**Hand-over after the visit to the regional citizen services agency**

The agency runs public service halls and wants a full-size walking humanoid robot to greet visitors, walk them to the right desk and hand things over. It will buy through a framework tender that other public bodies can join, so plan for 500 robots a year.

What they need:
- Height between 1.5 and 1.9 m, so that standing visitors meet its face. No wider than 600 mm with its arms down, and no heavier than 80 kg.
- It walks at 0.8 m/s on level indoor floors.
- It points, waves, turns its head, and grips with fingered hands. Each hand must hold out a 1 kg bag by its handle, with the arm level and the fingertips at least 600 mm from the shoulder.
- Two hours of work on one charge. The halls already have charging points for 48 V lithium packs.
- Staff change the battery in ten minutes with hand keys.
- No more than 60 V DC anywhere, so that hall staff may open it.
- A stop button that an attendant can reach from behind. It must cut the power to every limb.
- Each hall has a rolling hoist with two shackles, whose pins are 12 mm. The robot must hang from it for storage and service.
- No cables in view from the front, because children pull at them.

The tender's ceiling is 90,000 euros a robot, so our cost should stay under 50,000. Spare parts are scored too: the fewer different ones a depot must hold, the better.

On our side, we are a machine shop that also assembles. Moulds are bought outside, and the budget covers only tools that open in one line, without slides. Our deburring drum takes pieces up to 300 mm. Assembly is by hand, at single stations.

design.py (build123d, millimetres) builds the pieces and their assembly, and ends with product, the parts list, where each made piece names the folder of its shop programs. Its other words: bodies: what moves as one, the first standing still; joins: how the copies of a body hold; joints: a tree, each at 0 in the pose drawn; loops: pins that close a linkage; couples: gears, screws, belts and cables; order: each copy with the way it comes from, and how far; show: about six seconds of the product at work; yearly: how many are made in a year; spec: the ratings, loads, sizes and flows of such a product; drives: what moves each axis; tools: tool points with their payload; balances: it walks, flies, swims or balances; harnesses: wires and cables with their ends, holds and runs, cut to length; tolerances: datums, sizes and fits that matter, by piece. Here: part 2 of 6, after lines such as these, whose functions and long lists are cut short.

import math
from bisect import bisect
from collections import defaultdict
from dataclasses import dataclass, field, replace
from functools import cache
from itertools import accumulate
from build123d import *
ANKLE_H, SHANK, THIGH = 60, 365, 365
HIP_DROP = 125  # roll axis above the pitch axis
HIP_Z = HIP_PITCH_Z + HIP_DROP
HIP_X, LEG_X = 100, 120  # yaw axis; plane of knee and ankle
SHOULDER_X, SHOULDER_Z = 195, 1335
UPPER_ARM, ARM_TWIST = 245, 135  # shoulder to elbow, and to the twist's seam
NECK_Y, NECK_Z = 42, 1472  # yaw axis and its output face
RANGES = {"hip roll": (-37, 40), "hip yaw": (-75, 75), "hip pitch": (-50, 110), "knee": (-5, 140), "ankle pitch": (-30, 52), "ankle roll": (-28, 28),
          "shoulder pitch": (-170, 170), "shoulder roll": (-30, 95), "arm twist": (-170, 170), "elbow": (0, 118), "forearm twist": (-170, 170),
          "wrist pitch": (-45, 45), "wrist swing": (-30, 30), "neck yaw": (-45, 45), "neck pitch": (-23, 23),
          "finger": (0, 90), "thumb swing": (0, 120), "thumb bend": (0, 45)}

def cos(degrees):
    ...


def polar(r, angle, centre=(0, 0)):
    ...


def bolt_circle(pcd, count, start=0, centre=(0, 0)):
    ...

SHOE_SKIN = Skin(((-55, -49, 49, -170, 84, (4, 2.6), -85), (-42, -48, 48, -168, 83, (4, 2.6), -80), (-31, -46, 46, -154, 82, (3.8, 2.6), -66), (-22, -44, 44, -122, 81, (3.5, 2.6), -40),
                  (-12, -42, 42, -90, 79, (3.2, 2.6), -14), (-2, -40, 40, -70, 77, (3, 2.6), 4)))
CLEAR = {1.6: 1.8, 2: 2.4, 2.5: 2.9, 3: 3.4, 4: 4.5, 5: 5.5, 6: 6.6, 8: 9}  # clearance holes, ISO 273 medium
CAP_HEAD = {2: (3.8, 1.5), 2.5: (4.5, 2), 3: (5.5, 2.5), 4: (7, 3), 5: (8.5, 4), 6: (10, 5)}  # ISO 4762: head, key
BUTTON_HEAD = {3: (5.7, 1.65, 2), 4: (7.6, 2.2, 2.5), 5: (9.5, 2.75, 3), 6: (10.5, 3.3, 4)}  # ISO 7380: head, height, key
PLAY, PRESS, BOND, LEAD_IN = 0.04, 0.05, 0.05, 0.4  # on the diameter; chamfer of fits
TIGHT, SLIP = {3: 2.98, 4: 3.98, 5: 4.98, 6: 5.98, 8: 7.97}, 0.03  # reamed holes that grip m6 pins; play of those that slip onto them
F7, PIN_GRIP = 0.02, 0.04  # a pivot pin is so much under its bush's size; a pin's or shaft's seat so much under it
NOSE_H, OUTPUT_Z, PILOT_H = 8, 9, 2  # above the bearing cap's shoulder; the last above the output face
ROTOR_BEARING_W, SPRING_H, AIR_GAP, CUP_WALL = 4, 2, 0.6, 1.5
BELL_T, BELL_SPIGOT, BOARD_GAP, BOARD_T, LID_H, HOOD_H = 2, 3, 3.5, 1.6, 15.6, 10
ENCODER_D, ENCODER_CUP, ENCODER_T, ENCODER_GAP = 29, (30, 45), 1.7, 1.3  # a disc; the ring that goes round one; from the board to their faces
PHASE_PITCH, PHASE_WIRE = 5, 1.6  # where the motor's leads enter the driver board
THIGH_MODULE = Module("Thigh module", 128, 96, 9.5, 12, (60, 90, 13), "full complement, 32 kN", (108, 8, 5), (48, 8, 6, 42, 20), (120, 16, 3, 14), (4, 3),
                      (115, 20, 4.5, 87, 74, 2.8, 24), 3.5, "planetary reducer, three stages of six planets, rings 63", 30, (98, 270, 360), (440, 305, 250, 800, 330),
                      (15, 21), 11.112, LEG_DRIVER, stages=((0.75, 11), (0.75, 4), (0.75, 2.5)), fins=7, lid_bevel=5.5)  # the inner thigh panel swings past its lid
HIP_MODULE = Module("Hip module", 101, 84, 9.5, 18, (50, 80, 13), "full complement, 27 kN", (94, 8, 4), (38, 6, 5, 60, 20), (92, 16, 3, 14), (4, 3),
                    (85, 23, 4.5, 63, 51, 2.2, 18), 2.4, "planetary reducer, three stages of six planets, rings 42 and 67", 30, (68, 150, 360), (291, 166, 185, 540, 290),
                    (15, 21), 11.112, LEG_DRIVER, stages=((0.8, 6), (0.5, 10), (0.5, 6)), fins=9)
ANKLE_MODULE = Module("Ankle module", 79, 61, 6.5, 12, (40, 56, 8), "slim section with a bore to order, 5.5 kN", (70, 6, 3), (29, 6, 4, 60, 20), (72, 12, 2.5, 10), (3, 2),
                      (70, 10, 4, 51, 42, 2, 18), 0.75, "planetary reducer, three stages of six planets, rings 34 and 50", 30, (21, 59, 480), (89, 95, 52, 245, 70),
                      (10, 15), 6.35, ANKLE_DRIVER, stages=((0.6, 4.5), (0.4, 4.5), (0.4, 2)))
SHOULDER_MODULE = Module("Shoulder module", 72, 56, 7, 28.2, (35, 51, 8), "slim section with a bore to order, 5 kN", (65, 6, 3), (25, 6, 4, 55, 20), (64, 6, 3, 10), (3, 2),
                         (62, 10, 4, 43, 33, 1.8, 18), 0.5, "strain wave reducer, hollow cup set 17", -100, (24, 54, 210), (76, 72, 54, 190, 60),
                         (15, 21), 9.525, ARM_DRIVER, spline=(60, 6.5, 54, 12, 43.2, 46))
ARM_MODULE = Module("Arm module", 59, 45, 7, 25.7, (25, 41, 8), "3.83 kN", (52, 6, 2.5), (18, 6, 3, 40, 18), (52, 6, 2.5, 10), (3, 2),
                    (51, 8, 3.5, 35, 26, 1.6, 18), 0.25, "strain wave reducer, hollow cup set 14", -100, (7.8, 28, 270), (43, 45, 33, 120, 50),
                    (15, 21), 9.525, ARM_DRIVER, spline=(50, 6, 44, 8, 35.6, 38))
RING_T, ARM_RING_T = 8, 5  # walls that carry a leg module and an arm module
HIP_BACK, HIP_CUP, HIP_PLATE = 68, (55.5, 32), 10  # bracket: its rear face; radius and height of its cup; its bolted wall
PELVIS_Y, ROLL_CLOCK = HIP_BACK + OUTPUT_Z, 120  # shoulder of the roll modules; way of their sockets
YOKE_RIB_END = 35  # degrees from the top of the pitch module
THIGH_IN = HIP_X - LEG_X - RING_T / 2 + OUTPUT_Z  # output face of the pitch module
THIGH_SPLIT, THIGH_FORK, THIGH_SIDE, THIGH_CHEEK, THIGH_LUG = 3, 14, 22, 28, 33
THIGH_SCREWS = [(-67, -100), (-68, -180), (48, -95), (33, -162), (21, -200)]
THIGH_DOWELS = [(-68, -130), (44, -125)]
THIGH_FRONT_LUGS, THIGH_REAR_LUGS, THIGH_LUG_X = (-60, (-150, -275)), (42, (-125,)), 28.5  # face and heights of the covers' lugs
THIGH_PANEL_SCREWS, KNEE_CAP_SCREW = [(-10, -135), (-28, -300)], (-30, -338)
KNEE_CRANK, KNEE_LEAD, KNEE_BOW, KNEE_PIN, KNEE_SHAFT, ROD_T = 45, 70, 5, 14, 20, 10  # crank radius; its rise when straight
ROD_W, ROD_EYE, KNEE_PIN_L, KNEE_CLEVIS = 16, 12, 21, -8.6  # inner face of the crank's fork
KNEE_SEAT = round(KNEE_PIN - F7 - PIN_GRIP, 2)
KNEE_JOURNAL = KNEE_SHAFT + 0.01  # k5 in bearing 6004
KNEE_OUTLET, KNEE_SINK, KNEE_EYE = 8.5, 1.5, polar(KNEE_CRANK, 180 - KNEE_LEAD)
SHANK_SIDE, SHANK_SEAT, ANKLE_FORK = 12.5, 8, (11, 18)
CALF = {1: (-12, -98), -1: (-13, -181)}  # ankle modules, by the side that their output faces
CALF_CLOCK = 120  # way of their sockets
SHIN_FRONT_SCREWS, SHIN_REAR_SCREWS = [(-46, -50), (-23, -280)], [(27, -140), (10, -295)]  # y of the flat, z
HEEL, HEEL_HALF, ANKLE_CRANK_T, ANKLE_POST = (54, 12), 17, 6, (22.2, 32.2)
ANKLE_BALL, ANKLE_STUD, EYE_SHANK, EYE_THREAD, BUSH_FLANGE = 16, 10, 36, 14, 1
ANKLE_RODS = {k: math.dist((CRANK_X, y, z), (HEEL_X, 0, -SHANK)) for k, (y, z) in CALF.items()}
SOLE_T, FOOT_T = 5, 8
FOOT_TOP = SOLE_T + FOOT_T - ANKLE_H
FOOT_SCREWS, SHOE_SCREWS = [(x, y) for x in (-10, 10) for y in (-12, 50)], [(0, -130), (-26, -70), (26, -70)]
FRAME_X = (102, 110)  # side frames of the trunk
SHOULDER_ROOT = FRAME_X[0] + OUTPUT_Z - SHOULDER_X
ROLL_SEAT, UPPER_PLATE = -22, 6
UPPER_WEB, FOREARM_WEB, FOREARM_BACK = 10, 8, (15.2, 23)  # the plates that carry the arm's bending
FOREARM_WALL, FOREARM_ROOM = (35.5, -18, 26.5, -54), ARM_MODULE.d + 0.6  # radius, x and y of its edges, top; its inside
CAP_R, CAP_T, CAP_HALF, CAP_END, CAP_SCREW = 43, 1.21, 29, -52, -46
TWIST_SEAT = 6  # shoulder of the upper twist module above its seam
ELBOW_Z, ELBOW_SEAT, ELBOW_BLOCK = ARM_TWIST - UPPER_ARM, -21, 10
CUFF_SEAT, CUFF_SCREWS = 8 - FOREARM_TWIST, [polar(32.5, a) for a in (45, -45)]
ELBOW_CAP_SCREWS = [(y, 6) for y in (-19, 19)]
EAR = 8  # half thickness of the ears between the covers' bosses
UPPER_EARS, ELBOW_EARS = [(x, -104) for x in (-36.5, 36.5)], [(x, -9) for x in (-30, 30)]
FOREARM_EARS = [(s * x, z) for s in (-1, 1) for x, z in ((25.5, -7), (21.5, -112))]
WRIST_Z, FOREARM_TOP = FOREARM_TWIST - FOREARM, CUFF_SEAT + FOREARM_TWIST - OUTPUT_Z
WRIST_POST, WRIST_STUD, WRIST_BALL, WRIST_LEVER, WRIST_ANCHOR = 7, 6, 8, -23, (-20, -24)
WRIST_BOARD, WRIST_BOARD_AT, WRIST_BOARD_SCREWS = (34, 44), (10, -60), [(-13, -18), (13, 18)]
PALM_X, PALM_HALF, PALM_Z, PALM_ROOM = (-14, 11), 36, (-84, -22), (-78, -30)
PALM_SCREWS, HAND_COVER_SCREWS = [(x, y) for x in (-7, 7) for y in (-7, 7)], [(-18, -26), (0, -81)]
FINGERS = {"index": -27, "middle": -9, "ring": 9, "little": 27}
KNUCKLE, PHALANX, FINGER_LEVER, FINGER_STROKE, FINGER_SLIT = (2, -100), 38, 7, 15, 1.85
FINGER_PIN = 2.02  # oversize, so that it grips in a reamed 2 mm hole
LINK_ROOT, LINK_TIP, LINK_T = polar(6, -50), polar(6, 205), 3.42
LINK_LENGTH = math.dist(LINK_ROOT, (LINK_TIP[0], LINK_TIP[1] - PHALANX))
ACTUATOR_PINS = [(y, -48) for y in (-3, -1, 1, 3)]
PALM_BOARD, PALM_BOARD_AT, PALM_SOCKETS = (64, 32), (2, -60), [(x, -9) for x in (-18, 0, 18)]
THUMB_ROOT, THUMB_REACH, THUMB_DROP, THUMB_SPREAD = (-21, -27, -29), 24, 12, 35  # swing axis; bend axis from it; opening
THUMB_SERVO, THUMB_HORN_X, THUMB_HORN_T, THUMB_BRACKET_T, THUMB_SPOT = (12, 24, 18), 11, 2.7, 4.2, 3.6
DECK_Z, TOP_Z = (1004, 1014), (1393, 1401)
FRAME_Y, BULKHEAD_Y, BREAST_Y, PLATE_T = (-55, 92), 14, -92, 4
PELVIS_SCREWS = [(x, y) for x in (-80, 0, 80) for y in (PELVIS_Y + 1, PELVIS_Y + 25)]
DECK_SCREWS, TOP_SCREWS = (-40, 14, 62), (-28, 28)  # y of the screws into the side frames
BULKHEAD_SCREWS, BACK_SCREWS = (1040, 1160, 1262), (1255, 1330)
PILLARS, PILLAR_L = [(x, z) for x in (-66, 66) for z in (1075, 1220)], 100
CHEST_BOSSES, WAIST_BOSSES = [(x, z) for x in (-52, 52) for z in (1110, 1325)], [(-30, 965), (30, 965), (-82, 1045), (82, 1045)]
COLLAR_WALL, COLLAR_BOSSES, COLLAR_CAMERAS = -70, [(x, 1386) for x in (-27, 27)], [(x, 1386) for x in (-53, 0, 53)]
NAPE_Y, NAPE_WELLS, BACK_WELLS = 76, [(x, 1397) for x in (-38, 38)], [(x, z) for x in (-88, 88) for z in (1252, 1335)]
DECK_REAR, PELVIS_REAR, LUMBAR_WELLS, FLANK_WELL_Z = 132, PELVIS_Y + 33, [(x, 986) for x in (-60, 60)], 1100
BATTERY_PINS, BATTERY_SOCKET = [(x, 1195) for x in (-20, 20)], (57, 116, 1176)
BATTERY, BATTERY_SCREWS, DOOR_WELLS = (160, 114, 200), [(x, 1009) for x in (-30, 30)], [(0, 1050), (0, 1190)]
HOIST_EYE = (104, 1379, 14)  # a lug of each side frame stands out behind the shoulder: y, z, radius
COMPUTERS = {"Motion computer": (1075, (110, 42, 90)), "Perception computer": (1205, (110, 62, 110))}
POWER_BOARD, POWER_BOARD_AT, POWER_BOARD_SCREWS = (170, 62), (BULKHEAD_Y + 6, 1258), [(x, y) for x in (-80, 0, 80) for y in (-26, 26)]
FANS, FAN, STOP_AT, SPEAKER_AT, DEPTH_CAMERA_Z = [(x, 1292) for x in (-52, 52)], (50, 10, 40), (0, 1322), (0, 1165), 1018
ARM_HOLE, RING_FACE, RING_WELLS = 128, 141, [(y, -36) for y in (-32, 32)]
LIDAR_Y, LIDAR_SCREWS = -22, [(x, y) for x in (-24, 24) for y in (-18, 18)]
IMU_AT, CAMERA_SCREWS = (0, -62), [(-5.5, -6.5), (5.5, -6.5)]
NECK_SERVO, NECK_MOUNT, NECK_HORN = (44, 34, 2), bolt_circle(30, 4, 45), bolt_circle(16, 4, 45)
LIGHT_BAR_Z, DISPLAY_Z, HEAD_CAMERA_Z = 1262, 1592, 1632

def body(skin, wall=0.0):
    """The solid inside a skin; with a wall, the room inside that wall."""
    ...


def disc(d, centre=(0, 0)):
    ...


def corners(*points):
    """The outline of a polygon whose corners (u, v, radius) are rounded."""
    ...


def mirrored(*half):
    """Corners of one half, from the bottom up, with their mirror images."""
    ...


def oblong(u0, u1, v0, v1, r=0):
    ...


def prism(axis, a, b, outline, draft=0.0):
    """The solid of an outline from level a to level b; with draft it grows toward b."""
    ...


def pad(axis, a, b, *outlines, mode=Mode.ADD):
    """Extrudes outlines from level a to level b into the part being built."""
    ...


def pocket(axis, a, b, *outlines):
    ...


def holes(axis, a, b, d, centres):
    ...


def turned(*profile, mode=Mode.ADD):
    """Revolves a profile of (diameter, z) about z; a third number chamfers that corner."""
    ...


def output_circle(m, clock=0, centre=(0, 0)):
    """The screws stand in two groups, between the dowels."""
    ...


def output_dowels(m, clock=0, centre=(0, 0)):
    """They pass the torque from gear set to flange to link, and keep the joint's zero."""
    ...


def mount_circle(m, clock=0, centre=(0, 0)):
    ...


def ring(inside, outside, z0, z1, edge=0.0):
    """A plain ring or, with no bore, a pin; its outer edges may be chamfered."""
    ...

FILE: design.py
def make_stator_stack(m):
    stator, _, _, gap, _, _, slots = m.motor
    with BuildPart() as stack:
        turned((gap, m.stack_bottom), (stator, m.stack_bottom), (stator, m.stack_top, 0.3), (gap, m.stack_top))
        with Locations((0, 0, m.stack_top)), PolarLocations(gap / 2, slots):
            Box(2.4, 1.2, 4 * m.motor[1], mode=Mode.SUBTRACT)  # slot mouths
    return stack.part


def make_windings(m):
    """Both end windings, and the three phase leads that are soldered into the driver board."""
    stator, _, tall, gap, _, rim, slots = m.motor
    inside, outside, low = gap + 2.6, stator - 2 * rim, m.stack_bottom - tall
    with BuildPart() as windings:
        for foot, tip in ((m.stack_top, m.stack_top + tall), (m.stack_bottom, low)):
            turned((inside, foot), (outside, foot), (outside, tip, 1), (inside, tip, 1))
        with Locations((0, 0, m.stack_top + tall)), PolarLocations((inside + outside) / 4, slots):
            Box(outside - inside, 1, tall * 1.5, mode=Mode.SUBTRACT)  # between the coils
        for x, y in m.driver.phases:
            pad("z", low + 0.3, low + 2, oblong(x - 1, x + 1, 1 - y, -max(y + 1, inside / 2 + 1.5)))
            pad("z", low + 1, m.board_z - BOARD_T - 0.8, disc(PHASE_WIRE, (x, -y)))
    return windings.part


def make_rotor_ring(m):
    return ring(m.motor[4], m.motor[3] - 2 * AIR_GAP, m.stack_bottom - 1, m.stack_top + 1, 0.3)


def make_bearing_inner(bore, outside, width):
    """The balls are drawn as one ridge on the inner ring."""
    pitch, ball = (bore + outside) / 2, (outside - bore) / 8
    with BuildPart() as race:
        turned((bore, 0, 0.3), (pitch - ball, 0), (pitch - ball, width / 2 - ball * 1.5), (pitch + 2 * ball, width / 2), (pitch - ball, width / 2 + ball * 1.5), (pitch - ball, width), (bore, width, 0.3))
    return race.part


def make_bearing_outer(bore, outside, width):
    pitch, ball = (bore + outside) / 2 + 0.1, (outside - bore) / 8
    with BuildPart() as race:
        turned((pitch, 0), (outside, 0, 0.3), (outside, width, 0.3), (pitch, width), (pitch, width / 2 + ball), (pitch + 2 * ball, width / 2), (pitch, width / 2 - ball))
    return race.part


def make_wave_spring(outside):
    """Preloads the rotor's bearings; drawn as a plain ring of its fitted length."""
    return ring(outside - 2.2, outside - 0.4, 0, SPRING_H)


def make_motor_encoder(m):
    """Its tracks are on z = 0, and its hub stops on the rear bearing. In the legs it is a cup round the output's disc."""
    bore, top, (inside, outside), floor = m.shaft[0] + BOND, m.end - m.board_z - ENCODER_GAP, ENCODER_CUP, BOARD_GAP - ENCODER_GAP
    face = [(bore, floor), (inside, floor), (inside, 0), (outside, 0), (outside, floor + 0.8)] if m.planetary else [(bore, 0), (ENCODER_D, 0), (ENCODER_D, ENCODER_T)]
    with BuildPart() as wheel:
        turned(*face, (bore + 1.5, face[-1][1]), (bore + 1.5, top), (bore, top))
    return wheel.part


def make_output_encoder(tube):
    """Its tracks are on z = 0, and its hub reaches through the board."""
    bore, low = tube + BOND, -ENCODER_GAP - BOARD_T
    with BuildPart() as wheel:
        turned((bore, low), (bore + 2, low), (bore + 2, 0), (ENCODER_D, 0), (ENCODER_D, ENCODER_T), (bore, ENCODER_T, LEAD_IN))
    return wheel.part


# ================================================================ fasteners
def make_cap_screw(d, length):
    head, key = CAP_HEAD[d]
    with BuildPart() as screw:
        turned((0, -length), (d, -length, 0.12 * d), (d, 0), (head, 0), (head, d, 0.08 * d), (0, d))
        pocket("z", d * 0.45, d, [(*c, 0) for c in bolt_circle(key / cos(30), 6)])
    return screw.part


def make_button_screw(d, length):
    head, high, key = BUTTON_HEAD[d]
    with BuildPart() as screw:
        turned((0, -length), (d, -length, 0.12 * d), (d, 0), (head, 0), (head, 0.25 * high), (0.55 * head, high), (0, high))
        pocket("z", high * 0.3, high, [(*c, 0) for c in bolt_circle(key / cos(30), 6)])
    return screw.part


def make_tapping_screw(d, length):
    with BuildPart() as screw:
        turned((0, -length), (0.6, -length), (d, 0.8 * d - length), (d, 0), (1.9 * d, 0), (1.9 * d, 0.83 * d, 0.9), (0, 0.83 * d))
        for arm in (oblong(-1.4, 1.4, -0.35, 0.35), oblong(-0.35, 0.35, -1.4, 1.4)):
            pocket("z", 0.3 * d, d, arm)
    return screw.part


def make_dowel(d, length):
    return ring(0, d, 0, length, 0.1 * d)


def make_pull_pin(d, length, thread):
    """Tapped at its outer end, so that it can be drawn from a blind hole."""
    with BuildPart() as pin:
        add(ring(0, d, 0, length, 0.06 * d))
        holes("z", length, length - 2 * thread, thread, [(0, 0)])
    return pin.part


# ================================================================ hips and legs
def bore(axis, a, b, d, centre=(0, 0)):
    """A fitting bore from a to b, with a lead-in at a."""
    holes(axis, a, b, d, [centre])
    add(prism(axis, a + math.copysign(LEAD_IN, b - a), a, disc(d, centre), 45), mode=Mode.SUBTRACT)


def module_seat(m, axis, shoulder, face, clock, centre=(0, 0), sunk=0, lead_in=True):
    """The pilot bore and screw holes for a module whose shoulder bears at one level; its screws enter at the other."""
    bore(axis, shoulder, face, m.nose, centre) if lead_in else holes(axis, shoulder, face, m.nose, [centre])
    holes(axis, shoulder, face, CLEAR[m.mount[2]], mount_circle(m, clock, centre))
    if sunk:
        holes(axis, face, face + math.copysign(sunk, shoulder - face), BUTTON_HEAD[m.mount[2]][0] + 0.5, mount_circle(m, clock, centre))


def output_seat(m, axis, flange, face, clock, centre=(0, 0), sunk=0):
    """The same for a link that is bolted to a module's output."""
    bore(axis, flange, face, m.pilot, centre)
    holes(axis, flange, face, CLEAR[m.output[2]], output_circle(m, clock, centre))
    holes(axis, flange, face, m.output[2] + SLIP, output_dowels(m, clock, centre))
    if sunk:
        holes(axis, face, face + math.copysign(sunk, flange - face), BUTTON_HEAD[m.output[2]][0] + 0.5, output_circle(m, clock, centre))


def make_pelvis():
    front, rear, top = PELVIS_Y - RING_T, PELVIS_REAR, DECK_Z[0]
    with BuildPart() as pelvis:
        pad("y", front, rear, [(-HIP_X, HIP_Z, 56), (HIP_X, HIP_Z, 56), (88, top - 6, 6), (-88, top - 6, 6)])
        pocket("y", PELVIS_Y, rear, oblong(-44, 44, HIP_Z - 49, top - 18, 10))
        pocket("y", rear - 12, rear, oblong(-60, 60, HIP_Z - 20, HIP_Z + 30, 8))
        pocket("y", front, rear, oblong(-26, 26, HIP_Z - 5, top - 30, 10))
        for s in (1, -1):
            holes("y", PELVIS_Y, rear, HIP_MODULE.d + 1, [(s * HIP_X, HIP_Z)])
            module_seat(HIP_MODULE, "y", PELVIS_Y, front, 90 + s * (ROLL_CLOCK - 90), (s * HIP_X, HIP_Z), sunk=3)
        holes("z", top, top - 15, 6, PELVIS_SCREWS)
        holes("y", rear, rear - 10, 3, LUMBAR_WELLS)
    return pelvis.part


def make_hip_bracket():
    """The cup that the roll module turns and the yaw module stands in."""
    (r, high), inside = HIP_CUP, HIP_BACK - HIP_PLATE
    with BuildPart() as bracket:
        pad("z", -RING_T / 2, high, [(0, 0, r), (28, HIP_BACK - 8, 8), (-28, HIP_BACK - 8, 8)])
        pad("y", inside, HIP_BACK, disc(54))
        pocket("z", RING_T / 2, high, [(0, 0, HIP_MODULE.d / 2 + 0.5), (19, inside - 7, 7), (-19, inside - 7, 7)])
        module_seat(HIP_MODULE, "z", RING_T / 2, -RING_T / 2, 90, sunk=3)
        output_seat(HIP_MODULE, "y", HIP_BACK, inside, 0)
        holes("y", inside, inside - 8, HIP_MODULE.pilot, [(0, 0)])  # the cable turns up here
        holes("y", -r, 0, 5.5, [c for c in output_circle(HIP_MODULE) if c[1] > 0])  # for the driver
    return bracket.part


def make_hip_yoke():
    """Hangs from the yaw module and carries the pitch module on its inner side."""
    top, half = RING_T / 2 - OUTPUT_Z, RING_T / 2
    under, r = top - HIP_PLATE, THIGH_MODULE.d / 2
    with BuildPart() as yoke:
        pad("x", -22, half, [(0, -HIP_DROP, r), (54, -51, -24), (30, under, 0), (-30, under, 0), (-54, -51, -24)])
        pad("z", under, top, [(-22, -30, 0), (half, -30, 0), (12, -12, 16), (12, 12, 16), (half, 30, 0), (-22, 30, 0), (-14, 0, 10)])
        holes("x", -22, -half, 2 * r + 2, [(0, -HIP_DROP)])
        pocket("x", -22, -half, oblong(-25.5, 25.5, -HIP_DROP, under, 3.3))
        for s in (1, -1):  # the neck's ribs end square
            pocket("x", -22, -half, [(0, -HIP_DROP, 0), *((*polar(r + 20, 90 + s * a, (0, -HIP_DROP)), 0) for a in (YOKE_RIB_END, 70)[::s])])
        module_seat(THIGH_MODULE, "x", -half, half, 90, (0, -HIP_DROP), sunk=3)
        output_seat(HIP_MODULE, "z", top, under, 90)
        pocket("x", -half, half, oblong(-12, 12, under - 26, under, 3.5))  # cable window
    return yoke.part


THIGH_OUTLINE = [(0, 0, 64), (-34, -120, 40), (-45, -205, 28), (-40, -290, 28), (0, -THIGH, 26), (62, -275, -60), (20, -110, 38)]
THIGH_ROOM = [(0, 0, 59), (-30, -170, 32.5), (-52, -330, 10), (-30, -300, 26), (72, -110, -40)]


def thigh_half(s):
    """What both halves of the thigh share: the room for shank and rod, the knee's cheek, pockets, and the covers' lugs."""
    pad("x", THIGH_SPLIT, s * THIGH_SIDE, THIGH_OUTLINE)
    pad("x", s * THIGH_SIDE, s * THIGH_CHEEK, disc(50, (0, -THIGH)))
    for room in (oblong(-100, -20, -420, -200, 8), oblong(-100, 60, -420, -250, 8)):
        pocket("x", THIGH_SPLIT, s * THIGH_FORK, room)
    pocket("x", s * (THIGH_SIDE - 4), s * THIGH_SIDE, corners((-46, -160, 8), (-46, -280, 8), (-18, -280, 8), (-10, -222, 8), (16, -160, 8)))
    bore("x", s * THIGH_FORK, s * (THIGH_CHEEK - 2), 42, (0, -THIGH))  # bearing 6004
    holes("x", 0, s * THIGH_CHEEK, 36, [(0, -THIGH)])
    for (y, heights), thick, d in ((THIGH_FRONT_LUGS, 4, CLEAR[3]), (THIGH_REAR_LUGS, -7, 3)):
        pad("x", s * THIGH_SIDE, s * THIGH_LUG, *(oblong(y, y + thick, z - 6, z + 6, 1) for z in heights))
        holes("y", y, y + thick, d, [(s * THIGH_LUG_X, z) for z in heights])


@cache
def make_thigh_inner():
    with BuildPart() as half:
        thigh_half(-1)
        pocket("x", -THIGH_SIDE, THIGH_IN, oblong(-100, 100, -84, 100, 8))
        pocket("x", THIGH_SPLIT, THIGH_IN + 8, THIGH_ROOM)
        pocket("x", THIGH_SPLIT, KNEE_CLEVIS - 0.6, THIGH_ROOM[:1])  # the crank's fork runs here
        pad("x", THIGH_IN, THIGH_IN + 8, disc(62))
        output_seat(THIGH_MODULE, "x", THIGH_IN, THIGH_IN + 8, 90, sunk=4)
        holes("x", -THIGH_SIDE, THIGH_SPLIT, CLEAR[5], THIGH_SCREWS)
        holes("x", THIGH_SPLIT, THIGH_SPLIT - 10, 5, THIGH_DOWELS)
        holes("x", -THIGH_SIDE, -8, 3, THIGH_PANEL_SCREWS)
    return half.part


@cache
def make_thigh_outer():
    with BuildPart() as half:
        thigh_half(1)
        pocket("x", THIGH_SPLIT, THIGH_FORK, THIGH_ROOM)
        module_seat(THIGH_MODULE, "x", THIGH_SIDE, THIGH_FORK, 90, sunk=3)
        holes("x", THIGH_SPLIT, THIGH_SPLIT + 14, 5, THIGH_SCREWS)
        holes("x", THIGH_SPLIT, THIGH_SPLIT + 10, 5, THIGH_DOWELS)
        holes("x", THIGH_FORK, THIGH_SIDE, 3, [KNEE_CAP_SCREW])
    return half.part


def other_hand(part):
    """The right-hand piece of a left-hand one."""
    with BuildPart() as right:
        add(part.mirror(Plane.YZ), clean=False)
    return right.part


def make_knee_crank():
    """Its arm lies along -y; a fork holds the rod's pin at both ends."""
    face, eye, slot = THIGH_SIDE - OUTPUT_Z, (-KNEE_CRANK, 0, ROD_EYE), ROD_T / 2 + 0.2
    heel = (-KNEE_CRANK - 1, 20, 5)
    with BuildPart() as crank:
        pad("x", face - 7, face, [(0, 0, 33), heel, eye])
        pad("x", KNEE_CLEVIS, face, [(-37, -6, 5), (-37, 20, 5), heel, eye])
        pocket("y", -KNEE_CRANK - ROD_EYE, -30, oblong(-slot, slot, -20, ROD_EYE + 4, 3.3))
        bore("x", KNEE_CLEVIS, face, KNEE_PIN, eye[:2])  # H7: the pin slides in, for no anvil gets behind the bolted crank
        output_seat(THIGH_MODULE, "x", face, face - 7, 0, sunk=3)
    return crank.part


def make_knee_rod():
    """Its shank is set forward, so that it passes the hip's cable when straight and the knee's shaft in a deep crouch."""
    r, blend = ROD_W / 2, 15
    back = r - KNEE_BOW + blend
    with BuildPart() as rod:
        pad("x", -ROD_T / 2, ROD_T / 2, [(0, 0, ROD_EYE), (-KNEE_BOW, -20, r), (-KNEE_BOW, 20 - THIGH, r), (0, -THIGH, ROD_EYE), (back, 26 - THIGH, -blend), (back, -26, -blend)])
        for z in (0, -THIGH):
            bore("x", ROD_T / 2, -ROD_T / 2, KNEE_PIN + 2, (0, z))
    return rod.part


def make_knee_pin():
    return ring(0, KNEE_PIN - F7, 0, KNEE_PIN_L, 0.5)


def make_knee_shaft():
    with BuildPart() as shaft:
        turned((10, 2 - THIGH_CHEEK, 1.5), (KNEE_JOURNAL, 2 - THIGH_CHEEK, 1), (KNEE_JOURNAL, THIGH_CHEEK - 2, 1), (10, THIGH_CHEEK - 2, 1.5))
        holes("x", 0, KNEE_SHAFT, KNEE_OUTLET, [(0, 0)])  # the ankles' cable leaves here
        add(prism("x", KNEE_SHAFT / 2 - KNEE_SINK, KNEE_SHAFT, disc(KNEE_OUTLET), 45), mode=Mode.SUBTRACT)
    return shaft.part


def make_knee_bearing_inner():
    return ring(KNEE_SHAFT, 27.05, 0, 12)


def make_knee_bearing_outer():
    return ring(27.55, 42, 0, 12, 0.3)


def make_bush(d, length):
    return ring(d + PLAY, d + 2.02, 0, length, 0.3)


def make_flanged_bush(d, length, flange):
    """Rolled from strip; the flange seats on z = 0, and the body goes down."""
    outside, foot = d + 2 * BUSH_FLANGE, (Align.CENTER, Align.CENTER, Align.MIN)
    with BuildPart() as bush:
        with Locations((0, 0, BUSH_FLANGE - length)):
            Cylinder(outside / 2, length, align=foot)
        chamfer(bush.edges().filter_by(GeomType.CIRCLE).sort_by(Axis.Z)[0], 0.6, 0.6 * math.tan(math.radians(20)), reference=bush.faces().filter_by(GeomType.CYLINDER)[0])
        Cylinder(flange / 2, BUSH_FLANGE, align=foot)
        Cylinder(d / 2, 3 * length, mode=Mode.SUBTRACT)
        fillet(bush.edges().filter_by(GeomType.CIRCLE).group_by(Axis.Z)[-1].sort_by(SortBy.RADIUS)[0], 0.9 * BUSH_FLANGE)  # the bend
        with Locations((0, -flange / 2, 0)):
            Box(0.1 + 0.008 * outside, flange, 3 * length, mode=Mode.SUBTRACT)  # the joint
    return bush.part


def make_shank():
    (upper, lower), (slot, fork) = CALF.values(), ANKLE_FORK
    outline = [(*KNEE_EYE, ROD_EYE), (-33, -22, 14), (*upper, 44), (*lower, 44), (-70, -262, -40), (0, -SHANK, 11), (53, -262, -40), (*lower, 44), (*upper, 44), (0, 0, 19)]
    with BuildPart() as shank:
        pad("x", -fork, fork, outline)
        for s, centre in CALF.items():
            pocket("x", s * SHANK_SIDE, s * fork, oblong(-90, 90, 52 - SHANK, 90))
            pad("x", 0, s * THIGH_FORK, disc(26))
            holes("x", s * SHANK_SEAT, -s * fork, ANKLE_MODULE.d + 1, [centre])
            module_seat(ANKLE_MODULE, "x", s * SHANK_SEAT, s * SHANK_SIDE, CALF_CLOCK, centre)
            pocket("x", s * 3, s * fork, [(-12, -243, 15), (-8, -262, 11)])
        pocket("y", -90, 90, oblong(-5.3, 5.3, -42, 90, 5.2), oblong(-slot, slot, -SHANK - 30, 38 - SHANK, 7))
        bore("x", THIGH_FORK, -THIGH_FORK, KNEE_JOURNAL - PIN_GRIP)
        bore("x", -SHANK_SIDE, SHANK_SIDE, KNEE_SEAT, KNEE_EYE)
        holes("x", -fork, fork, 12, [(0, -SHANK)])  # flanged bushes, ISO 3547
        for y, z in SHIN_FRONT_SCREWS:
            pocket("x", -fork, fork, oblong(y - 30, y, z - 11, z + 11, 6.5))
            holes("y", y, y + 4, CLEAR[3], [(0, z)])
            holes("y", y + 4, 40, 7.5, [(0, z)])
        for y, z in SHIN_REAR_SCREWS:
            pocket("x", -fork, fork, oblong(y, y + 30, z - 12.5, z + 12.5, 6.5))
            holes("y", y, y - 9, 3, [(0, z)])
    return shank.part


def make_ankle_crank():
    """Along z from the output flange, its arm along x."""
    tip = (math.hypot(*HEEL), 0)
    with BuildPart() as crank:
        pad("z", 0, ANKLE_CRANK_T, [(0, 0, 20), (*tip, 8)])
        pad("z", -3, 0, disc(16, tip))
        output_seat(ANKLE_MODULE, "z", 0, ANKLE_CRANK_T, 0)
        holes("z", -3, ANKLE_CRANK_T, 8, [tip])
    return crank.part


def ankle_rod_length(side):
    return round(ANKLE_RODS[side]) - 2 * (EYE_SHANK - EYE_THREAD)


def make_ankle_rod(side):
    return ring(0, 7.938, 0, ankle_rod_length(side), 0.5)


def make_ball_stud(ball, neck, shoulder, thread, length):
    """The ball at the origin, its threaded stud down z."""
    with BuildPart() as stud:
        Sphere(ball / 2)
        pocket("z", 0.36 * ball, ball, disc(ball))
        turned((0, -shoulder - length), (thread, -shoulder - length, 0.1 * thread), (thread, -shoulder), (1.4 * neck, -shoulder), (1.4 * neck, 0.8 - shoulder), (neck, 1.2 - shoulder), (neck, 0), (0, 0))
        pocket("z", 0.1 * ball, ball, [(*c, 0) for c in bolt_circle(0.36 * ball, 6)])
    return stud.part


def ball_eye(ball):
    """The eye round a ball at the origin, its axis along x."""
    pad("x", -0.21 * ball, 0.21 * ball, disc(1.45 * ball))
    add(Solid.make_sphere(ball / 2 + 0.03, Plane.YZ), mode=Mode.SUBTRACT)


def make_rod_end():
    with BuildPart() as end:
        turned((0, -EYE_SHANK), (12, -EYE_SHANK, 0.5), (12, -19), (6.4, -13), (6.4, -10), (0, -10))
        ball_eye(ANKLE_BALL)
        holes("z", -EYE_SHANK, EYE_THREAD + 2 - EYE_SHANK, 8, [(0, 0)])
    return end.part


def make_thin_nut():
    with BuildPart() as nut:
        pad("z", 0, 4, [(*c, 0) for c in bolt_circle(13 / cos(30), 6)])
        holes("z", 0, 4, 8, [(0, 0)])
    return nut.part


def make_ankle_cross():
    half, long = ANKLE_FORK[0] - BUSH_FLANGE - 0.15, ANKLE_POST[0] - BUSH_FLANGE - 0.15
    with BuildPart() as cross:
        pad("x", -half, half, oblong(-long, long, -9, 9, 3))
        bore("x", half, -half, 10 - F7 - PIN_GRIP)
        for s in (1, -1):
            holes("y", s * long, s * 8.5, 8 - F7 - PIN_GRIP, [(0, 0)])
    return cross.part


def make_ankle_bracket():
    """Two posts for the roll pins, and the heel lever that the rods work."""
    near, far = ANKLE_POST
    with BuildPart() as bracket:
        pad("x", -HEEL_HALF, HEEL_HALF, [(-far, FOOT_TOP, 0), (HEEL[0] + 10, FOOT_TOP, 0), (*HEEL, 10), (far - 3, 16, -7), (2 - far, 7, 2)])
        pocket("x", -HEEL_HALF, HEEL_HALF, oblong(-near, near, FOOT_TOP + 17, 40, 7), oblong(far, 56, FOOT_TOP + 19, -9, 7))
        for s in (1, -1):
            pocket("x", s * 9, s * HEEL_HALF, oblong(-60, 0, -22, 40))
        holes("y", -far, HEEL[0] + 10, 10, [(0, 0)])
        holes("x", -HEEL_HALF, HEEL_HALF, 8, [HEEL])
        holes("z", FOOT_TOP, FOOT_TOP + 14, 5, FOOT_SCREWS)
    return bracket.part


def make_foot_plate():
    under = FOOT_TOP - FOOT_T
    with BuildPart() as plate:
        pad("z", under, FOOT_TOP, [(0, -128, 31), (8, -80, 34), (0, 42, 32), (-8, -80, 34)])
        pocket("z", FOOT_TOP - 4, FOOT_TOP, oblong(-18, 18, -118, -44, 8))
        for d, head, centres in ((5, 10, FOOT_SCREWS), (3, 6.5, SHOE_SCREWS)):
            holes("z", under, FOOT_TOP, CLEAR[d], centres)
            holes("z", under, under + 3, head, centres)
    return plate.part


def make_sole():
    with BuildPart() as sole:
        extrude(body(SHOE_SKIN).faces().sort_by(Axis.Z)[0], amount=SOLE_T, dir=(0, 0, -1))
        for d, centres in ((11, FOOT_SCREWS), (7.5, SHOE_SCREWS)):
            holes("z", -ANKLE_H, SOLE_T - ANKLE_H, d, centres)  # the screws come out with the sole on
    return sole.part


# ================================================================ arms
def make_shoulder_link():
    """From the pitch module's output to the ring of the roll module; the channel in its neck holds screws and cable."""
    front, r = ROLL_SEAT - ARM_RING_T, SHOULDER_MODULE.d / 2 + 1
    with BuildPart() as link:
        pad("x", SHOULDER_ROOT, CAP_END, disc(55))
        pad("y", front, 8, [(0, 0, r), (-33, 46, -7), (CAP_SCREW + 4, CAP_R - 1, 1), (CAP_END + 1, CAP_R - 1, 1), (CAP_END + 1, 1 - CAP_R, 1), (CAP_SCREW + 4, 1 - CAP_R, 1), (-33, -46, -7)])
        pocket("y", ROLL_SEAT, 30, oblong(-38, 60, -60, 60))
        pocket("y", -17, 30, oblong(SHOULDER_ROOT + UPPER_PLATE, 0, -19.5, 19.5, 5))
        module_seat(SHOULDER_MODULE, "y", ROLL_SEAT, front, 180)
        output_seat(SHOULDER_MODULE, "x", SHOULDER_ROOT, SHOULDER_ROOT + UPPER_PLATE, 90)
        for s in (1, -1):
            holes("z", s * CAP_R, s * (CAP_R - 9), 3, [(CAP_SCREW, 0)])
    return link.part


def make_shoulder_cap():
    with BuildPart() as cap:
        for r, mode in ((CAP_R + CAP_T, Mode.ADD), (CAP_R, Mode.SUBTRACT)):
            pad("y", -CAP_HALF, CAP_HALF, [(0, 0, r), (CAP_END, r, 0), (CAP_END, -r, 0)], mode=mode)
        holes("z", -60, 60, CLEAR[3], [(CAP_SCREW, 0)])
    return cap.part


def make_upper_arm_link():
    back, seat = ROLL_SEAT - OUTPUT_Z, TWIST_SEAT - ARM_TWIST
    front, under, (ear_x, ear_z) = back - UPPER_WEB, seat - ARM_RING_T, UPPER_EARS[1]
    near, far = ear_x - 3.3, ear_x + 3.3
    with BuildPart() as link:
        pad("y", front, back, [(0, 0, 23), (-19, seat + 55, 0), (-12, seat + 14, 0), (-12, under, 0), (12, under, 0), (12, seat + 14, 0), (19, seat + 55, 0)])
        pad("z", under, seat, [(-12, front, 0), (12, front, 0), (26, -32, 0), (far, -EAR, 0), (far, EAR, 0), (0, 0, 31), (-far, EAR, 0), (-far, -EAR, 0), (-26, -32, 0)])
        pad("y", -EAR, EAR, oblong(-far, far, seat, ear_z + 5))
        pocket("y", -EAR, EAR, oblong(-near, near, seat, ear_z + 12, 4.1))
        module_seat(ARM_MODULE, "z", seat, under, 90, lead_in=False)
        output_seat(SHOULDER_MODULE, "y", back, front, 180, sunk=UPPER_WEB - UPPER_PLATE)
        pocket("y", front, back, oblong(-6, 6, -70, -30, 5.5))  # cable window
        holes("y", -EAR, EAR, CLEAR[3], UPPER_EARS)
    return link.part


def make_elbow_link():
    top, side = TWIST_SEAT - OUTPUT_Z, ELBOW_SEAT - ARM_RING_T
    under, bar = top - ELBOW_BLOCK, (ELBOW_Z + 34, ELBOW_Z + 62)
    with BuildPart() as link:
        pad("x", side, ELBOW_SEAT, [(0, ELBOW_Z, 31), (20, bar[0], 0), (20, under, 0), (-20, under, 0), (-20, bar[0], 0)])
        pad("y", -20, 20, [(side, bar[0], 0), (24, bar[0], 0), (24, bar[1], 0), (-12, bar[1] + 5, -5), (-12, under - 5, -5), (-9, under, 0), (-9, under + 1, 0), (side, under + 1, 0)])
        pad("z", under, top, [(side, -20, 0), (14, -20, 0), (34, -EAR, 0), (34, EAR, 0), (14, 20, 0), (side, 20, 0)])
        pad("z", under, top, oblong(-34, side, -EAR, EAR))
        for s in (1, -1):
            pocket("y", s * EAR, s * 20, oblong(24, 50, -20, 5), oblong(-50, -24, -22, 12, 5))
            pocket("y", s * 17, s * 20, oblong(-19, 19, bar[0] + 4, bar[1] - 4, 4))
        holes("z", *bar, 25, [(0, 0)])  # for the driver
        module_seat(ARM_MODULE, "x", ELBOW_SEAT, side, 90, (0, ELBOW_Z))
        output_seat(ARM_MODULE, "z", top, under, 90)
        holes("y", -EAR, EAR, CLEAR[3], ELBOW_EARS)
    return link.part


GUARD_LENGTH = 57


def make_elbow_guard():
    """A rubber sleeve, bonded onto the elbow's module."""
    inside, outside = ARM_MODULE.d + 0.1, ARM_MODULE.d + 5
    with BuildPart() as guard:
        turned((inside, -GUARD_LENGTH), (outside, -GUARD_LENGTH, 1.5), (outside, -22), (outside - 1.2, -21), (outside, -20), (outside, 0), (inside, 0))
    return guard.part


def make_forearm_link():
    """A web on the elbow's output runs into a curved wall round the twist module."""
    face, under, (r, edge, wing, top) = ELBOW_SEAT - OUTPUT_Z, CUFF_SEAT - ARM_RING_T, FOREARM_WALL
    side, foot = face - ARM_RING_T, top - 10
    with BuildPart() as link:
        pad("z", under, foot, disc(2 * r))
        pad("z", under, foot, oblong(-r - 1, edge, -wing, wing), mode=Mode.INTERSECT)
        pad("x", face, edge, oblong(-wing, wing, foot, top))
        pad("x", face - FOREARM_WEB, face, [(0, 0, 25), (-26, top + 7, -7), (-19, foot, 0), (19, foot, 0), (26, top + 7, -7)])
        pocket("z", CUFF_SEAT, top, disc(FOREARM_ROOM))
        pad("z", under, CUFF_SEAT, [(edge, -wing, 0), (0, 0, 31), (*CUFF_SCREWS[1], 3), (0, 0, 31), (*CUFF_SCREWS[0], 3), (0, 0, 31), (edge, wing, 0)])
        module_seat(ARM_MODULE, "z", CUFF_SEAT, under, 180, lead_in=False)
        pocket("x", face - FOREARM_WEB, side, [(0, 0, 13), (0, -25, 5.5)])  # room for screw heads and cable
        output_seat(ARM_MODULE, "x", face, side, 0)
        pocket("x", face - FOREARM_WEB, face, oblong(-5.5, 5.5, -44, -20, 5))  # cable window
        holes("z", under, CUFF_SEAT, 2, CUFF_SCREWS)
        holes("x", face - FOREARM_WEB, face, 3, ELBOW_CAP_SCREWS)
    return link.part


def make_forearm_frame():
    """A back plate between the twist's output and the wrist's fork, with the lug that the wrist actuators hang on."""
    under, block, (ear_x, ear_z), (low_x, low_z) = FOREARM_TOP - ELBOW_BLOCK, WRIST_Z + 46, FOREARM_EARS[2], FOREARM_EARS[3]
    (y, z), (back, rear) = WRIST_BOARD_AT, FOREARM_BACK
    with BuildPart() as frame:
        pad("z", under, FOREARM_TOP, [(-WRIST_POST, -26, 0), (WRIST_POST, -26, 0), (16, -12, 0), (16, rear, 0), (-16, rear, 0), (-16, -12, 0)])
        pad("x", -16, 16, [(back, block - 12, 0), (rear, block - 12, 0), (rear, under + 1, 0), (back - 4, under + 1, 0), (back - 4, under, 0), (back - 3.3, under - 3.3, -3.3)])
        pad("x", -13, 13, [(0, WRIST_Z, 7), (rear, block - 12, 0), (rear, block, 0), (-EAR, block, 0)])
        pad("x", -WRIST_POST, WRIST_POST, [(*WRIST_ANCHOR, 6), (-12, under - 3.3, -3.3), (-11, under, 0), (-11, under + 1, 0), (-26, under + 1, 0)])
        pad("y", -EAR, EAR, oblong(-low_x - 4, low_x + 4, low_z - 6, block), *(oblong(s * 14, s * (ear_x + 4), ear_z - 4, ear_z + 4) for s in (1, -1)))
        posts = [(-u, z - v) for u, v in WRIST_BOARD_SCREWS]
        pad("y", y, back, *(disc(5, c) for c in posts))
        holes("y", y, y + 8, 2, posts)
        pocket("y", -20, rear, oblong(-8, 8, WRIST_Z - 20, WRIST_Z + 30, 5))
        pocket("y", -20, 12, oblong(-8, 8, WRIST_Z, block + 8, 5))  # for the driver, and the hand's cable
        output_seat(ARM_MODULE, "z", FOREARM_TOP, under, 180)
        holes("x", -13, 13, TIGHT[5], [(0, WRIST_Z)])
        holes("x", -WRIST_POST, WRIST_POST, 3, [WRIST_ANCHOR])
        holes("y", -EAR, EAR, CLEAR[3], FOREARM_EARS)
    return frame.part


def make_wrist_cross():
    with BuildPart() as cross:
        pad("y", -11.8, 11.8, oblong(-7.8, 7.8, -5, 5, 2))
        holes("y", -12, 12, 4 + 0.03, [(0, 0)])
        holes("x", -8, 8, 5 + 0.03, [(0, 0)])
    return cross.part


def make_wrist_yoke():
    """The hand's flange, with the posts for the swing pin and the lever for both actuators."""
    floor = PALM_Z[1] + 6
    with BuildPart() as yoke:
        pad("z", PALM_Z[1], floor, oblong(-13, 13, -18, 18, 4))
        pad("x", -WRIST_POST, WRIST_POST, [(12, floor, 0), (18, floor, 0), (16, 3, 2), (14, 3, 2)], [(-18, floor, 0), (-12, floor, 0), (-14, 3, 2), (WRIST_LEVER, 0, 5)])
        holes("y", 18, -18.5, TIGHT[4], [(0, 0)])
        holes("x", -WRIST_POST, WRIST_POST, 3, [(WRIST_LEVER, 0)])
        holes("z", PALM_Z[1], floor, CLEAR[3], PALM_SCREWS)
    return yoke.part


WRIST_SPAN = math.dist(WRIST_ANCHOR, (WRIST_LEVER, WRIST_Z))


def make_wrist_actuator():
    """Motor, screw and position sensor in one tube, hanging from its eye."""
    with BuildPart() as case:
        turned((5.1, -96), (10, -96), (10, -80), (17, -78), (17, -11), (3, -8), (3, -5), (0, -5), (0, -44), (5.1, -44))
        ball_eye(WRIST_BALL)
    return case.part


def make_wrist_rod():
    with BuildPart() as rod:
        turned((0, 5), (3, 5), (3, 7), (5, 9), (5, 62), (0, 62))
        ball_eye(WRIST_BALL)
    return rod.part


# ================================================================ hands
ROD_X = KNUCKLE[0] - FINGER_LEVER
FINGER_MID = RANGES["finger"][1] / 2


@cache
def make_palm():
    (face, back), (low, top), (x, y, z), (thick, long, high) = PALM_X, PALM_Z, THUMB_ROOT, THUMB_SERVO
    floor = z - 2 - high
    with BuildPart() as palm:
        pad("x", face, back, corners((-PALM_HALF, low, 1), (PALM_HALF, low, 1), (PALM_HALF, top, 11), (-PALM_HALF, top, 11)))
        pad("x", x - thick / 2, face, oblong(y - 8, y + long - 4, floor - 5, floor, 2))  # shelf of the thumb's servo
        pocket("x", ROD_X - 5.5, back, oblong(3 - PALM_HALF, PALM_HALF - 3, *PALM_ROOM, 3.3))
        pocket("x", 3, back, oblong(14, 23, PALM_ROOM[1] - 6, top + 6, 3.3))  # cable way to the wrist
        bore("x", face, 0, 8, (10, -36))  # cable way to the thumb
        holes("z", low, PALM_ROOM[0], 6, [(ROD_X, y) for y in FINGERS.values()])
        holes("z", low, PALM_ROOM[0], 3, [(6, y) for y in FINGERS.values()])
        holes("z", top, PALM_ROOM[1], 3, PALM_SCREWS)
        holes("z", floor - 5, floor, CLEAR[2], [(x, y + v) for v in (0, 13)])
        holes("x", back, back - 8, 3, HAND_COVER_SCREWS)
    return palm.part


def make_finger_actuator():
    """A miniature screw drive whose nose is bonded into the palm and whose pins are soldered into the palm board."""
    with BuildPart() as case:
        pad("x", ROD_X - 5, ROD_X + 5, oblong(-5, 5, PALM_ROOM[0], PALM_ROOM[0] + 34, 2.4))
        pad("z", PALM_Z[0] - 4, PALM_ROOM[0] + 1, disc(6 - BOND, (ROD_X, 0)))
        pad("x", ROD_X, PALM_BOARD_AT[0] + BOARD_T + 0.8, *(disc(0.7, c) for c in ACTUATOR_PINS))
        holes("z", PALM_Z[0] - 4, -58, 3.5, [(ROD_X, 0)])
    return case.part


def make_finger_rod():
    with BuildPart() as rod:
        pad("z", 1.5, 34, disc(3.4))
        pad("y", -1.75, 1.75, disc(4.6))
        holes("y", -2, 2, 2, [(0, 0)])
    return rod.part

def make_knuckle():
    """Slots in its cheeks guide the drive pin, and keep the side load off the actuator's rod."""
    top, reach = PALM_Z[0] - KNUCKLE[1], FINGER_STROKE / 2
    with BuildPart() as fork:
        pad("y", -8.8, 8.8, [(-14, top, 0), (-14, top - 5, 0), (-FINGER_LEVER, -reach, 3.2), (2.5, -2, 6.5), (9, top, 0)])
        pocket("y", -9, 9, [(-FINGER_LEVER, s * reach, 1.02) for s in (1, -1)])
        pocket("x", -20, 20, oblong(-6.2, 6.2, -20, top - 5))
        holes("y", -9, 9, 2, [(0, 0), LINK_ROOT])
        holes("z", top - 5, top, 6.1, [(-FINGER_LEVER, 0)])
        holes("z", top - 5, top, CLEAR[3], [(6 - KNUCKLE[0], 0)])
    return fork.part


def make_phalanx():
    """The first bone of a finger: the actuator's pin runs in its slot, the fingertip's link in its slit."""
    slot = [(*polar(r, 180 + FINGER_MID), 1.05) for r in (FINGER_LEVER - 0.3, FINGER_LEVER + 3)]
    with BuildPart() as bone:
        pad("y", -8, 8, [(0, 0, 4), (*slot[1][:2], 3), (-14, -20, -6), (0, -PHALANX, 7), (4, -12, 4), (*LINK_ROOT, -1.7)])
        for s in (1, -1):
            pocket("y", s * 6, s * 8, oblong(-20, 20, -14, 20))
        pocket("x", -20, 20, oblong(-FINGER_SLIT, FINGER_SLIT, -13, 10, 1.7), oblong(-4.7, 4.7, -60, 10.5 - PHALANX, 1.7))
        pocket("x", -5.8, 20, oblong(-FINGER_SLIT, FINGER_SLIT, -50, 10))
        pocket("y", -8, 8, slot)
        holes("y", -8, 8, FINGER_PIN + 0.03, [(0, 0)])
        holes("y", -8, 8, 2, [(0, -PHALANX)])
    return bone.part


def make_fingertip():
    with BuildPart() as tip:
        pad("y", -7.5, 7.5, [(0, 0, 5), (*LINK_TIP, 2.6), (-8, -28, 0), (-2.5, -32, 5.5), (1, -12, 6)])
        pad("x", -20, 20, [(0, -30.2, 7.3), (8, 10, 0), (-8, 10, 0)], mode=Mode.INTERSECT)
        for s in (1, -1):
            pocket("y", s * 4.5, s * 8, oblong(-20, 20, -9, 20))
        pocket("x", -20, 20, oblong(-FINGER_SLIT, FINGER_SLIT, -8, 10, 1.7))
        holes("y", -8, 8, FINGER_PIN + 0.03, [(0, 0)])
        holes("y", -8, 8, 2, [LINK_TIP])
    return tip.part


def make_finger_pad():
    with BuildPart() as rubber:
        pad("z", 0, 1.5, oblong(-8, 8, -6, 6, 3))
    return rubber.part


def make_finger_link():
    with BuildPart() as link:
        pad("y", -LINK_T / 2, LINK_T / 2, [(0, 0, 2), (0, -LINK_LENGTH, 2)])
        holes("y", -2, 2, FINGER_PIN + 0.03, [(0, 0), (0, -LINK_LENGTH)])
    return link.part


def make_thumb_servo():
    """Its horn's face is z = 0; its case runs along x."""
    thick, long, high = THUMB_SERVO
    with BuildPart() as case:
        pad("z", -2 - high, -THUMB_HORN_T - 0.1, oblong(-thick / 2, long - thick / 2, -thick / 2, thick / 2, 3.3))
        holes("z", -8, -2, 4.05, [(0, 0)])
        holes("z", -2 - high, 3 - high, 2, [(0, 0), (13, 0)])
    return case.part


THUMB_HORN = [(0, -3.4), (0, 3.4)]


def make_thumb_horn():
    with BuildPart() as horn:
        turned((0, -7.9), (4, -7.9), (4, -THUMB_HORN_T), (11, -THUMB_HORN_T), (11, 0), (0, 0))
        holes("z", -THUMB_HORN_T, 0, 2, THUMB_HORN)
    return horn.part


@cache
def make_thumb_bracket():
    """From the swing servo's horn forward and down to the bend servo's horn."""
    top, side = THUMB_BRACKET_T, THUMB_HORN_X + THUMB_BRACKET_T
    with BuildPart() as bracket:
        pad("z", 0, top, [(0, 0, 6.5), (-2, -16, 2), (side, -18, 0), (side, -11, 0), (9.5, -7, -3)])
        pad("x", THUMB_HORN_X, side, [(-THUMB_REACH, -THUMB_DROP, 8), (-11, 0, 0), (-11, top, 0), (-22, top, 0)])
        for floor, d in ((0, CLEAR[2]), (THUMB_SPOT, 4.2)):
            holes("z", floor, top, d, [(v, 0) for _, v in THUMB_HORN])
            holes("x", THUMB_HORN_X + floor, side, d, [(v - THUMB_REACH, -THUMB_DROP) for _, v in THUMB_HORN])
    return bracket.part


@cache
def make_thumb():
    """Hanging from its bend axis, round its own servo; its pad faces +y."""
    thick, long, high = THUMB_SERVO
    with BuildPart() as thumb:
        pad("x", -12, 9, [(0, 0, 11), (-2, -42, 11), (4, -76, 7), (11, -54, 0)])
        pad("y", -20, 20, [(-1.5, -75, 8), (9.5, -30, 0), (9.5, 20, 0), (-12.5, 20, 0), (-12.5, -30, 0)], mode=Mode.INTERSECT)
        pocket("x", 9 - high, 9, oblong(-thick / 2 - 0.2, thick / 2 + 0.2, thick / 2 - long - 0.2, thick / 2 + 0.2, 3.3))
        pocket("x", 1, 9, oblong(-3.3, 3.3, 0, 12))  # the servo's lead
        holes("x", -12, 0, CLEAR[2], [(0, 0), (0, -13)])
    return thumb.part


# ================================================================ trunk, neck and head
FRAME_MID = sum(FRAME_X) / 2


def computer_screws(name):
    z, (wide, _, high) = COMPUTERS[name]
    return [(s * (wide / 2 - 12), z - high / 2 + 12 + (s > 0) * 45) for s in (1, -1)]


def make_base_deck():
    low, top = DECK_Z
    with BuildPart() as deck:
        pad("z", low, top, corners(*mirrored((70, BREAST_Y + 6, 8), (FRAME_X[1], FRAME_Y[0], 8), (FRAME_X[1], FRAME_Y[1] - 10, 8), (78, DECK_REAR, 6))))
        pocket("z", low, top, *(oblong(s * 86, s * 100, 26, 62, 6.5) for s in (1, -1)))  # leg cables
        pocket("z", low + 4, top, *(oblong(s * 26, s * 92, -52, 0, 8) for s in (1, -1)))
        holes("z", low, top, CLEAR[6], PELVIS_SCREWS)
        holes("z", top - 4, top, 11, PELVIS_SCREWS)
        sides = [(s * FRAME_MID, y) for s in (1, -1) for y in DECK_SCREWS]
        holes("z", low, top, CLEAR[4], sides)
        holes("z", low, top, 3, [(IMU_AT[0] + s * 15, IMU_AT[1]) for s in (1, -1)])
        holes("y", DECK_REAR, DECK_REAR - 13, 5, BATTERY_SCREWS)
    return deck.part


def make_side_frame():
    """Drawn about its middle plane, so that it serves on both sides."""
    half, (front, rear), low, top = (FRAME_X[1] - FRAME_X[0]) / 2, FRAME_Y, DECK_Z[1], TOP_Z[0]
    with BuildPart() as frame:
        plate = corners((-40, top, 4), (front, 1350, 8), (front, low, 2), (rear - 14, low, 2), (rear, low + 30, 8), (rear, top, 4))
        pad("x", -half, half, [*plate[:-1], (rear + 10, 1347, -10), HOIST_EYE])
        bore("x", half, -half, 13, HOIST_EYE[:2])
        pocket("x", -half, half, *(oblong(y0, y1, z0, z1, 10) for y0, y1 in ((front + 13, -4), (26, rear - 14)) for z0, z1 in ((low + 20, 1150), (1168, 1280))))
        holes("x", -half, half, SHOULDER_MODULE.nose, [(0, SHOULDER_Z)])
        holes("x", -half, half, CLEAR[3], mount_circle(SHOULDER_MODULE, 90, (0, SHOULDER_Z)))
        holes("x", -half, half, 3, [(y, SHOULDER_Z + z) for y, z in RING_WELLS])
        holes("x", -half, half, CLEAR[4], [(BULKHEAD_Y - 4, z) for z in BULKHEAD_SCREWS])
        holes("z", low, low + 13, 4, [(0, y) for y in DECK_SCREWS])
        holes("z", top, top - 11, 4, [(0, y) for y in TOP_SCREWS])
        holes("y", rear, rear - 11, 4, [(0, z) for z in BACK_SCREWS])
        holes("y", rear, rear - 10, 3, [(0, FLANK_WELL_Z)])
    return frame.part


def make_bulkhead():
    """The heat spreader between the computers in front and the battery and power board behind."""
    front, (y, z) = BULKHEAD_Y - 8, POWER_BOARD_AT
    posts = [(u, z + v) for u, v in POWER_BOARD_SCREWS]
    with BuildPart() as plate:
        pad("y", front, BULKHEAD_Y, oblong(-FRAME_X[0], FRAME_X[0], DECK_Z[1] + 1, 1292, 2))
        pad("y", BULKHEAD_Y, y, *(disc(7, c) for c in posts))
        pocket("y", front, BULKHEAD_Y, *(oblong(s * 62, s * 88, z0, z1, 8) for s in (1, -1) for z0, z1 in ((1090, 1150), (1170, 1208))))
        holes("y", front, y, 3, posts)
        holes("y", front, BULKHEAD_Y, TIGHT[8], BATTERY_PINS)
        holes("y", front, BREAST_Y + PILLAR_L, 10.5, PILLARS)
        for centres in (PILLARS, *map(computer_screws, COMPUTERS)):
            holes("y", front, BULKHEAD_Y, CLEAR[4], centres)
        for s in (1, -1):
            holes("x", s * FRAME_X[0], s * (FRAME_X[0] - 11), 4, [(BULKHEAD_Y - 4, z) for z in BULKHEAD_SCREWS])
    return plate.part


def make_top_deck():
    low, top = TOP_Z
    with BuildPart() as deck:
        pad("z", low, top, corners(*mirrored((64, COLLAR_WALL, 2), (FRAME_X[1], -38, 6), (FRAME_X[1], 38, 6), (56, NAPE_Y, 6))))
        pad("y", COLLAR_WALL, COLLAR_WALL + PLATE_T, oblong(-62, 62, low - 20, low))
        for d, centres in ((4, [(s * FRAME_MID, y) for s in (1, -1) for y in TOP_SCREWS]), (3, [(x, LIDAR_Y + y) for x, y in LIDAR_SCREWS]), (3, [(x, NECK_Y + y) for x, y in NECK_MOUNT])):
            holes("z", low, top, CLEAR[d], centres)
        pocket("z", low, top, *(oblong(s * 34, s * 54, 16, 46, 7) for s in (1, -1)))  # cables to lidar, neck and head
        bore("z", low, top, 14, (0, NECK_Y))  # the neck servo's lead
        holes("y", NAPE_Y, NAPE_Y - 10, 3, NAPE_WELLS)
        holes("y", COLLAR_WALL, COLLAR_WALL + PLATE_T, CLEAR[3], COLLAR_BOSSES)
        holes("y", COLLAR_WALL, COLLAR_WALL + PLATE_T, 7, COLLAR_CAMERAS)
        holes("y", COLLAR_WALL, COLLAR_WALL + PLATE_T, CLEAR[2], [(x + u, z + v) for x, z in COLLAR_CAMERAS for u, v in CAMERA_SCREWS])
    return deck.part


def make_breast_plate():
    """Carries the front covers, the speaker and the waist camera."""
    front = BREAST_Y - PLATE_T
    with BuildPart() as plate:
        pad("y", front, BREAST_Y, corners(*mirrored((40, 955, 8), (90, 1040, 8), (76, 1090, 8), (76, 1245, 8), (58, 1335, 8))))
        pocket("y", front, BREAST_Y, oblong(-42, 42, 1050, 1128, 10), oblong(-42, 42, 1200, 1244, 10), oblong(-40, 40, 1280, 1318, 10), disc(40, SPEAKER_AT), oblong(-12, 12, 1016, 1034, 6.5))
        bore("y", BREAST_Y, front, 9, (-30, LIGHT_BAR_Z))  # the light bar's lead
        holes("y", front, BREAST_Y, CLEAR[4], PILLARS)
        holes("y", front, BREAST_Y, CLEAR[3], CHEST_BOSSES + WAIST_BOSSES + [(s * 22.5, DEPTH_CAMERA_Z + 4) for s in (1, -1)])
        holes("y", front, BREAST_Y, 3, [(s * 28, SPEAKER_AT[1]) for s in (1, -1)])
    return plate.part
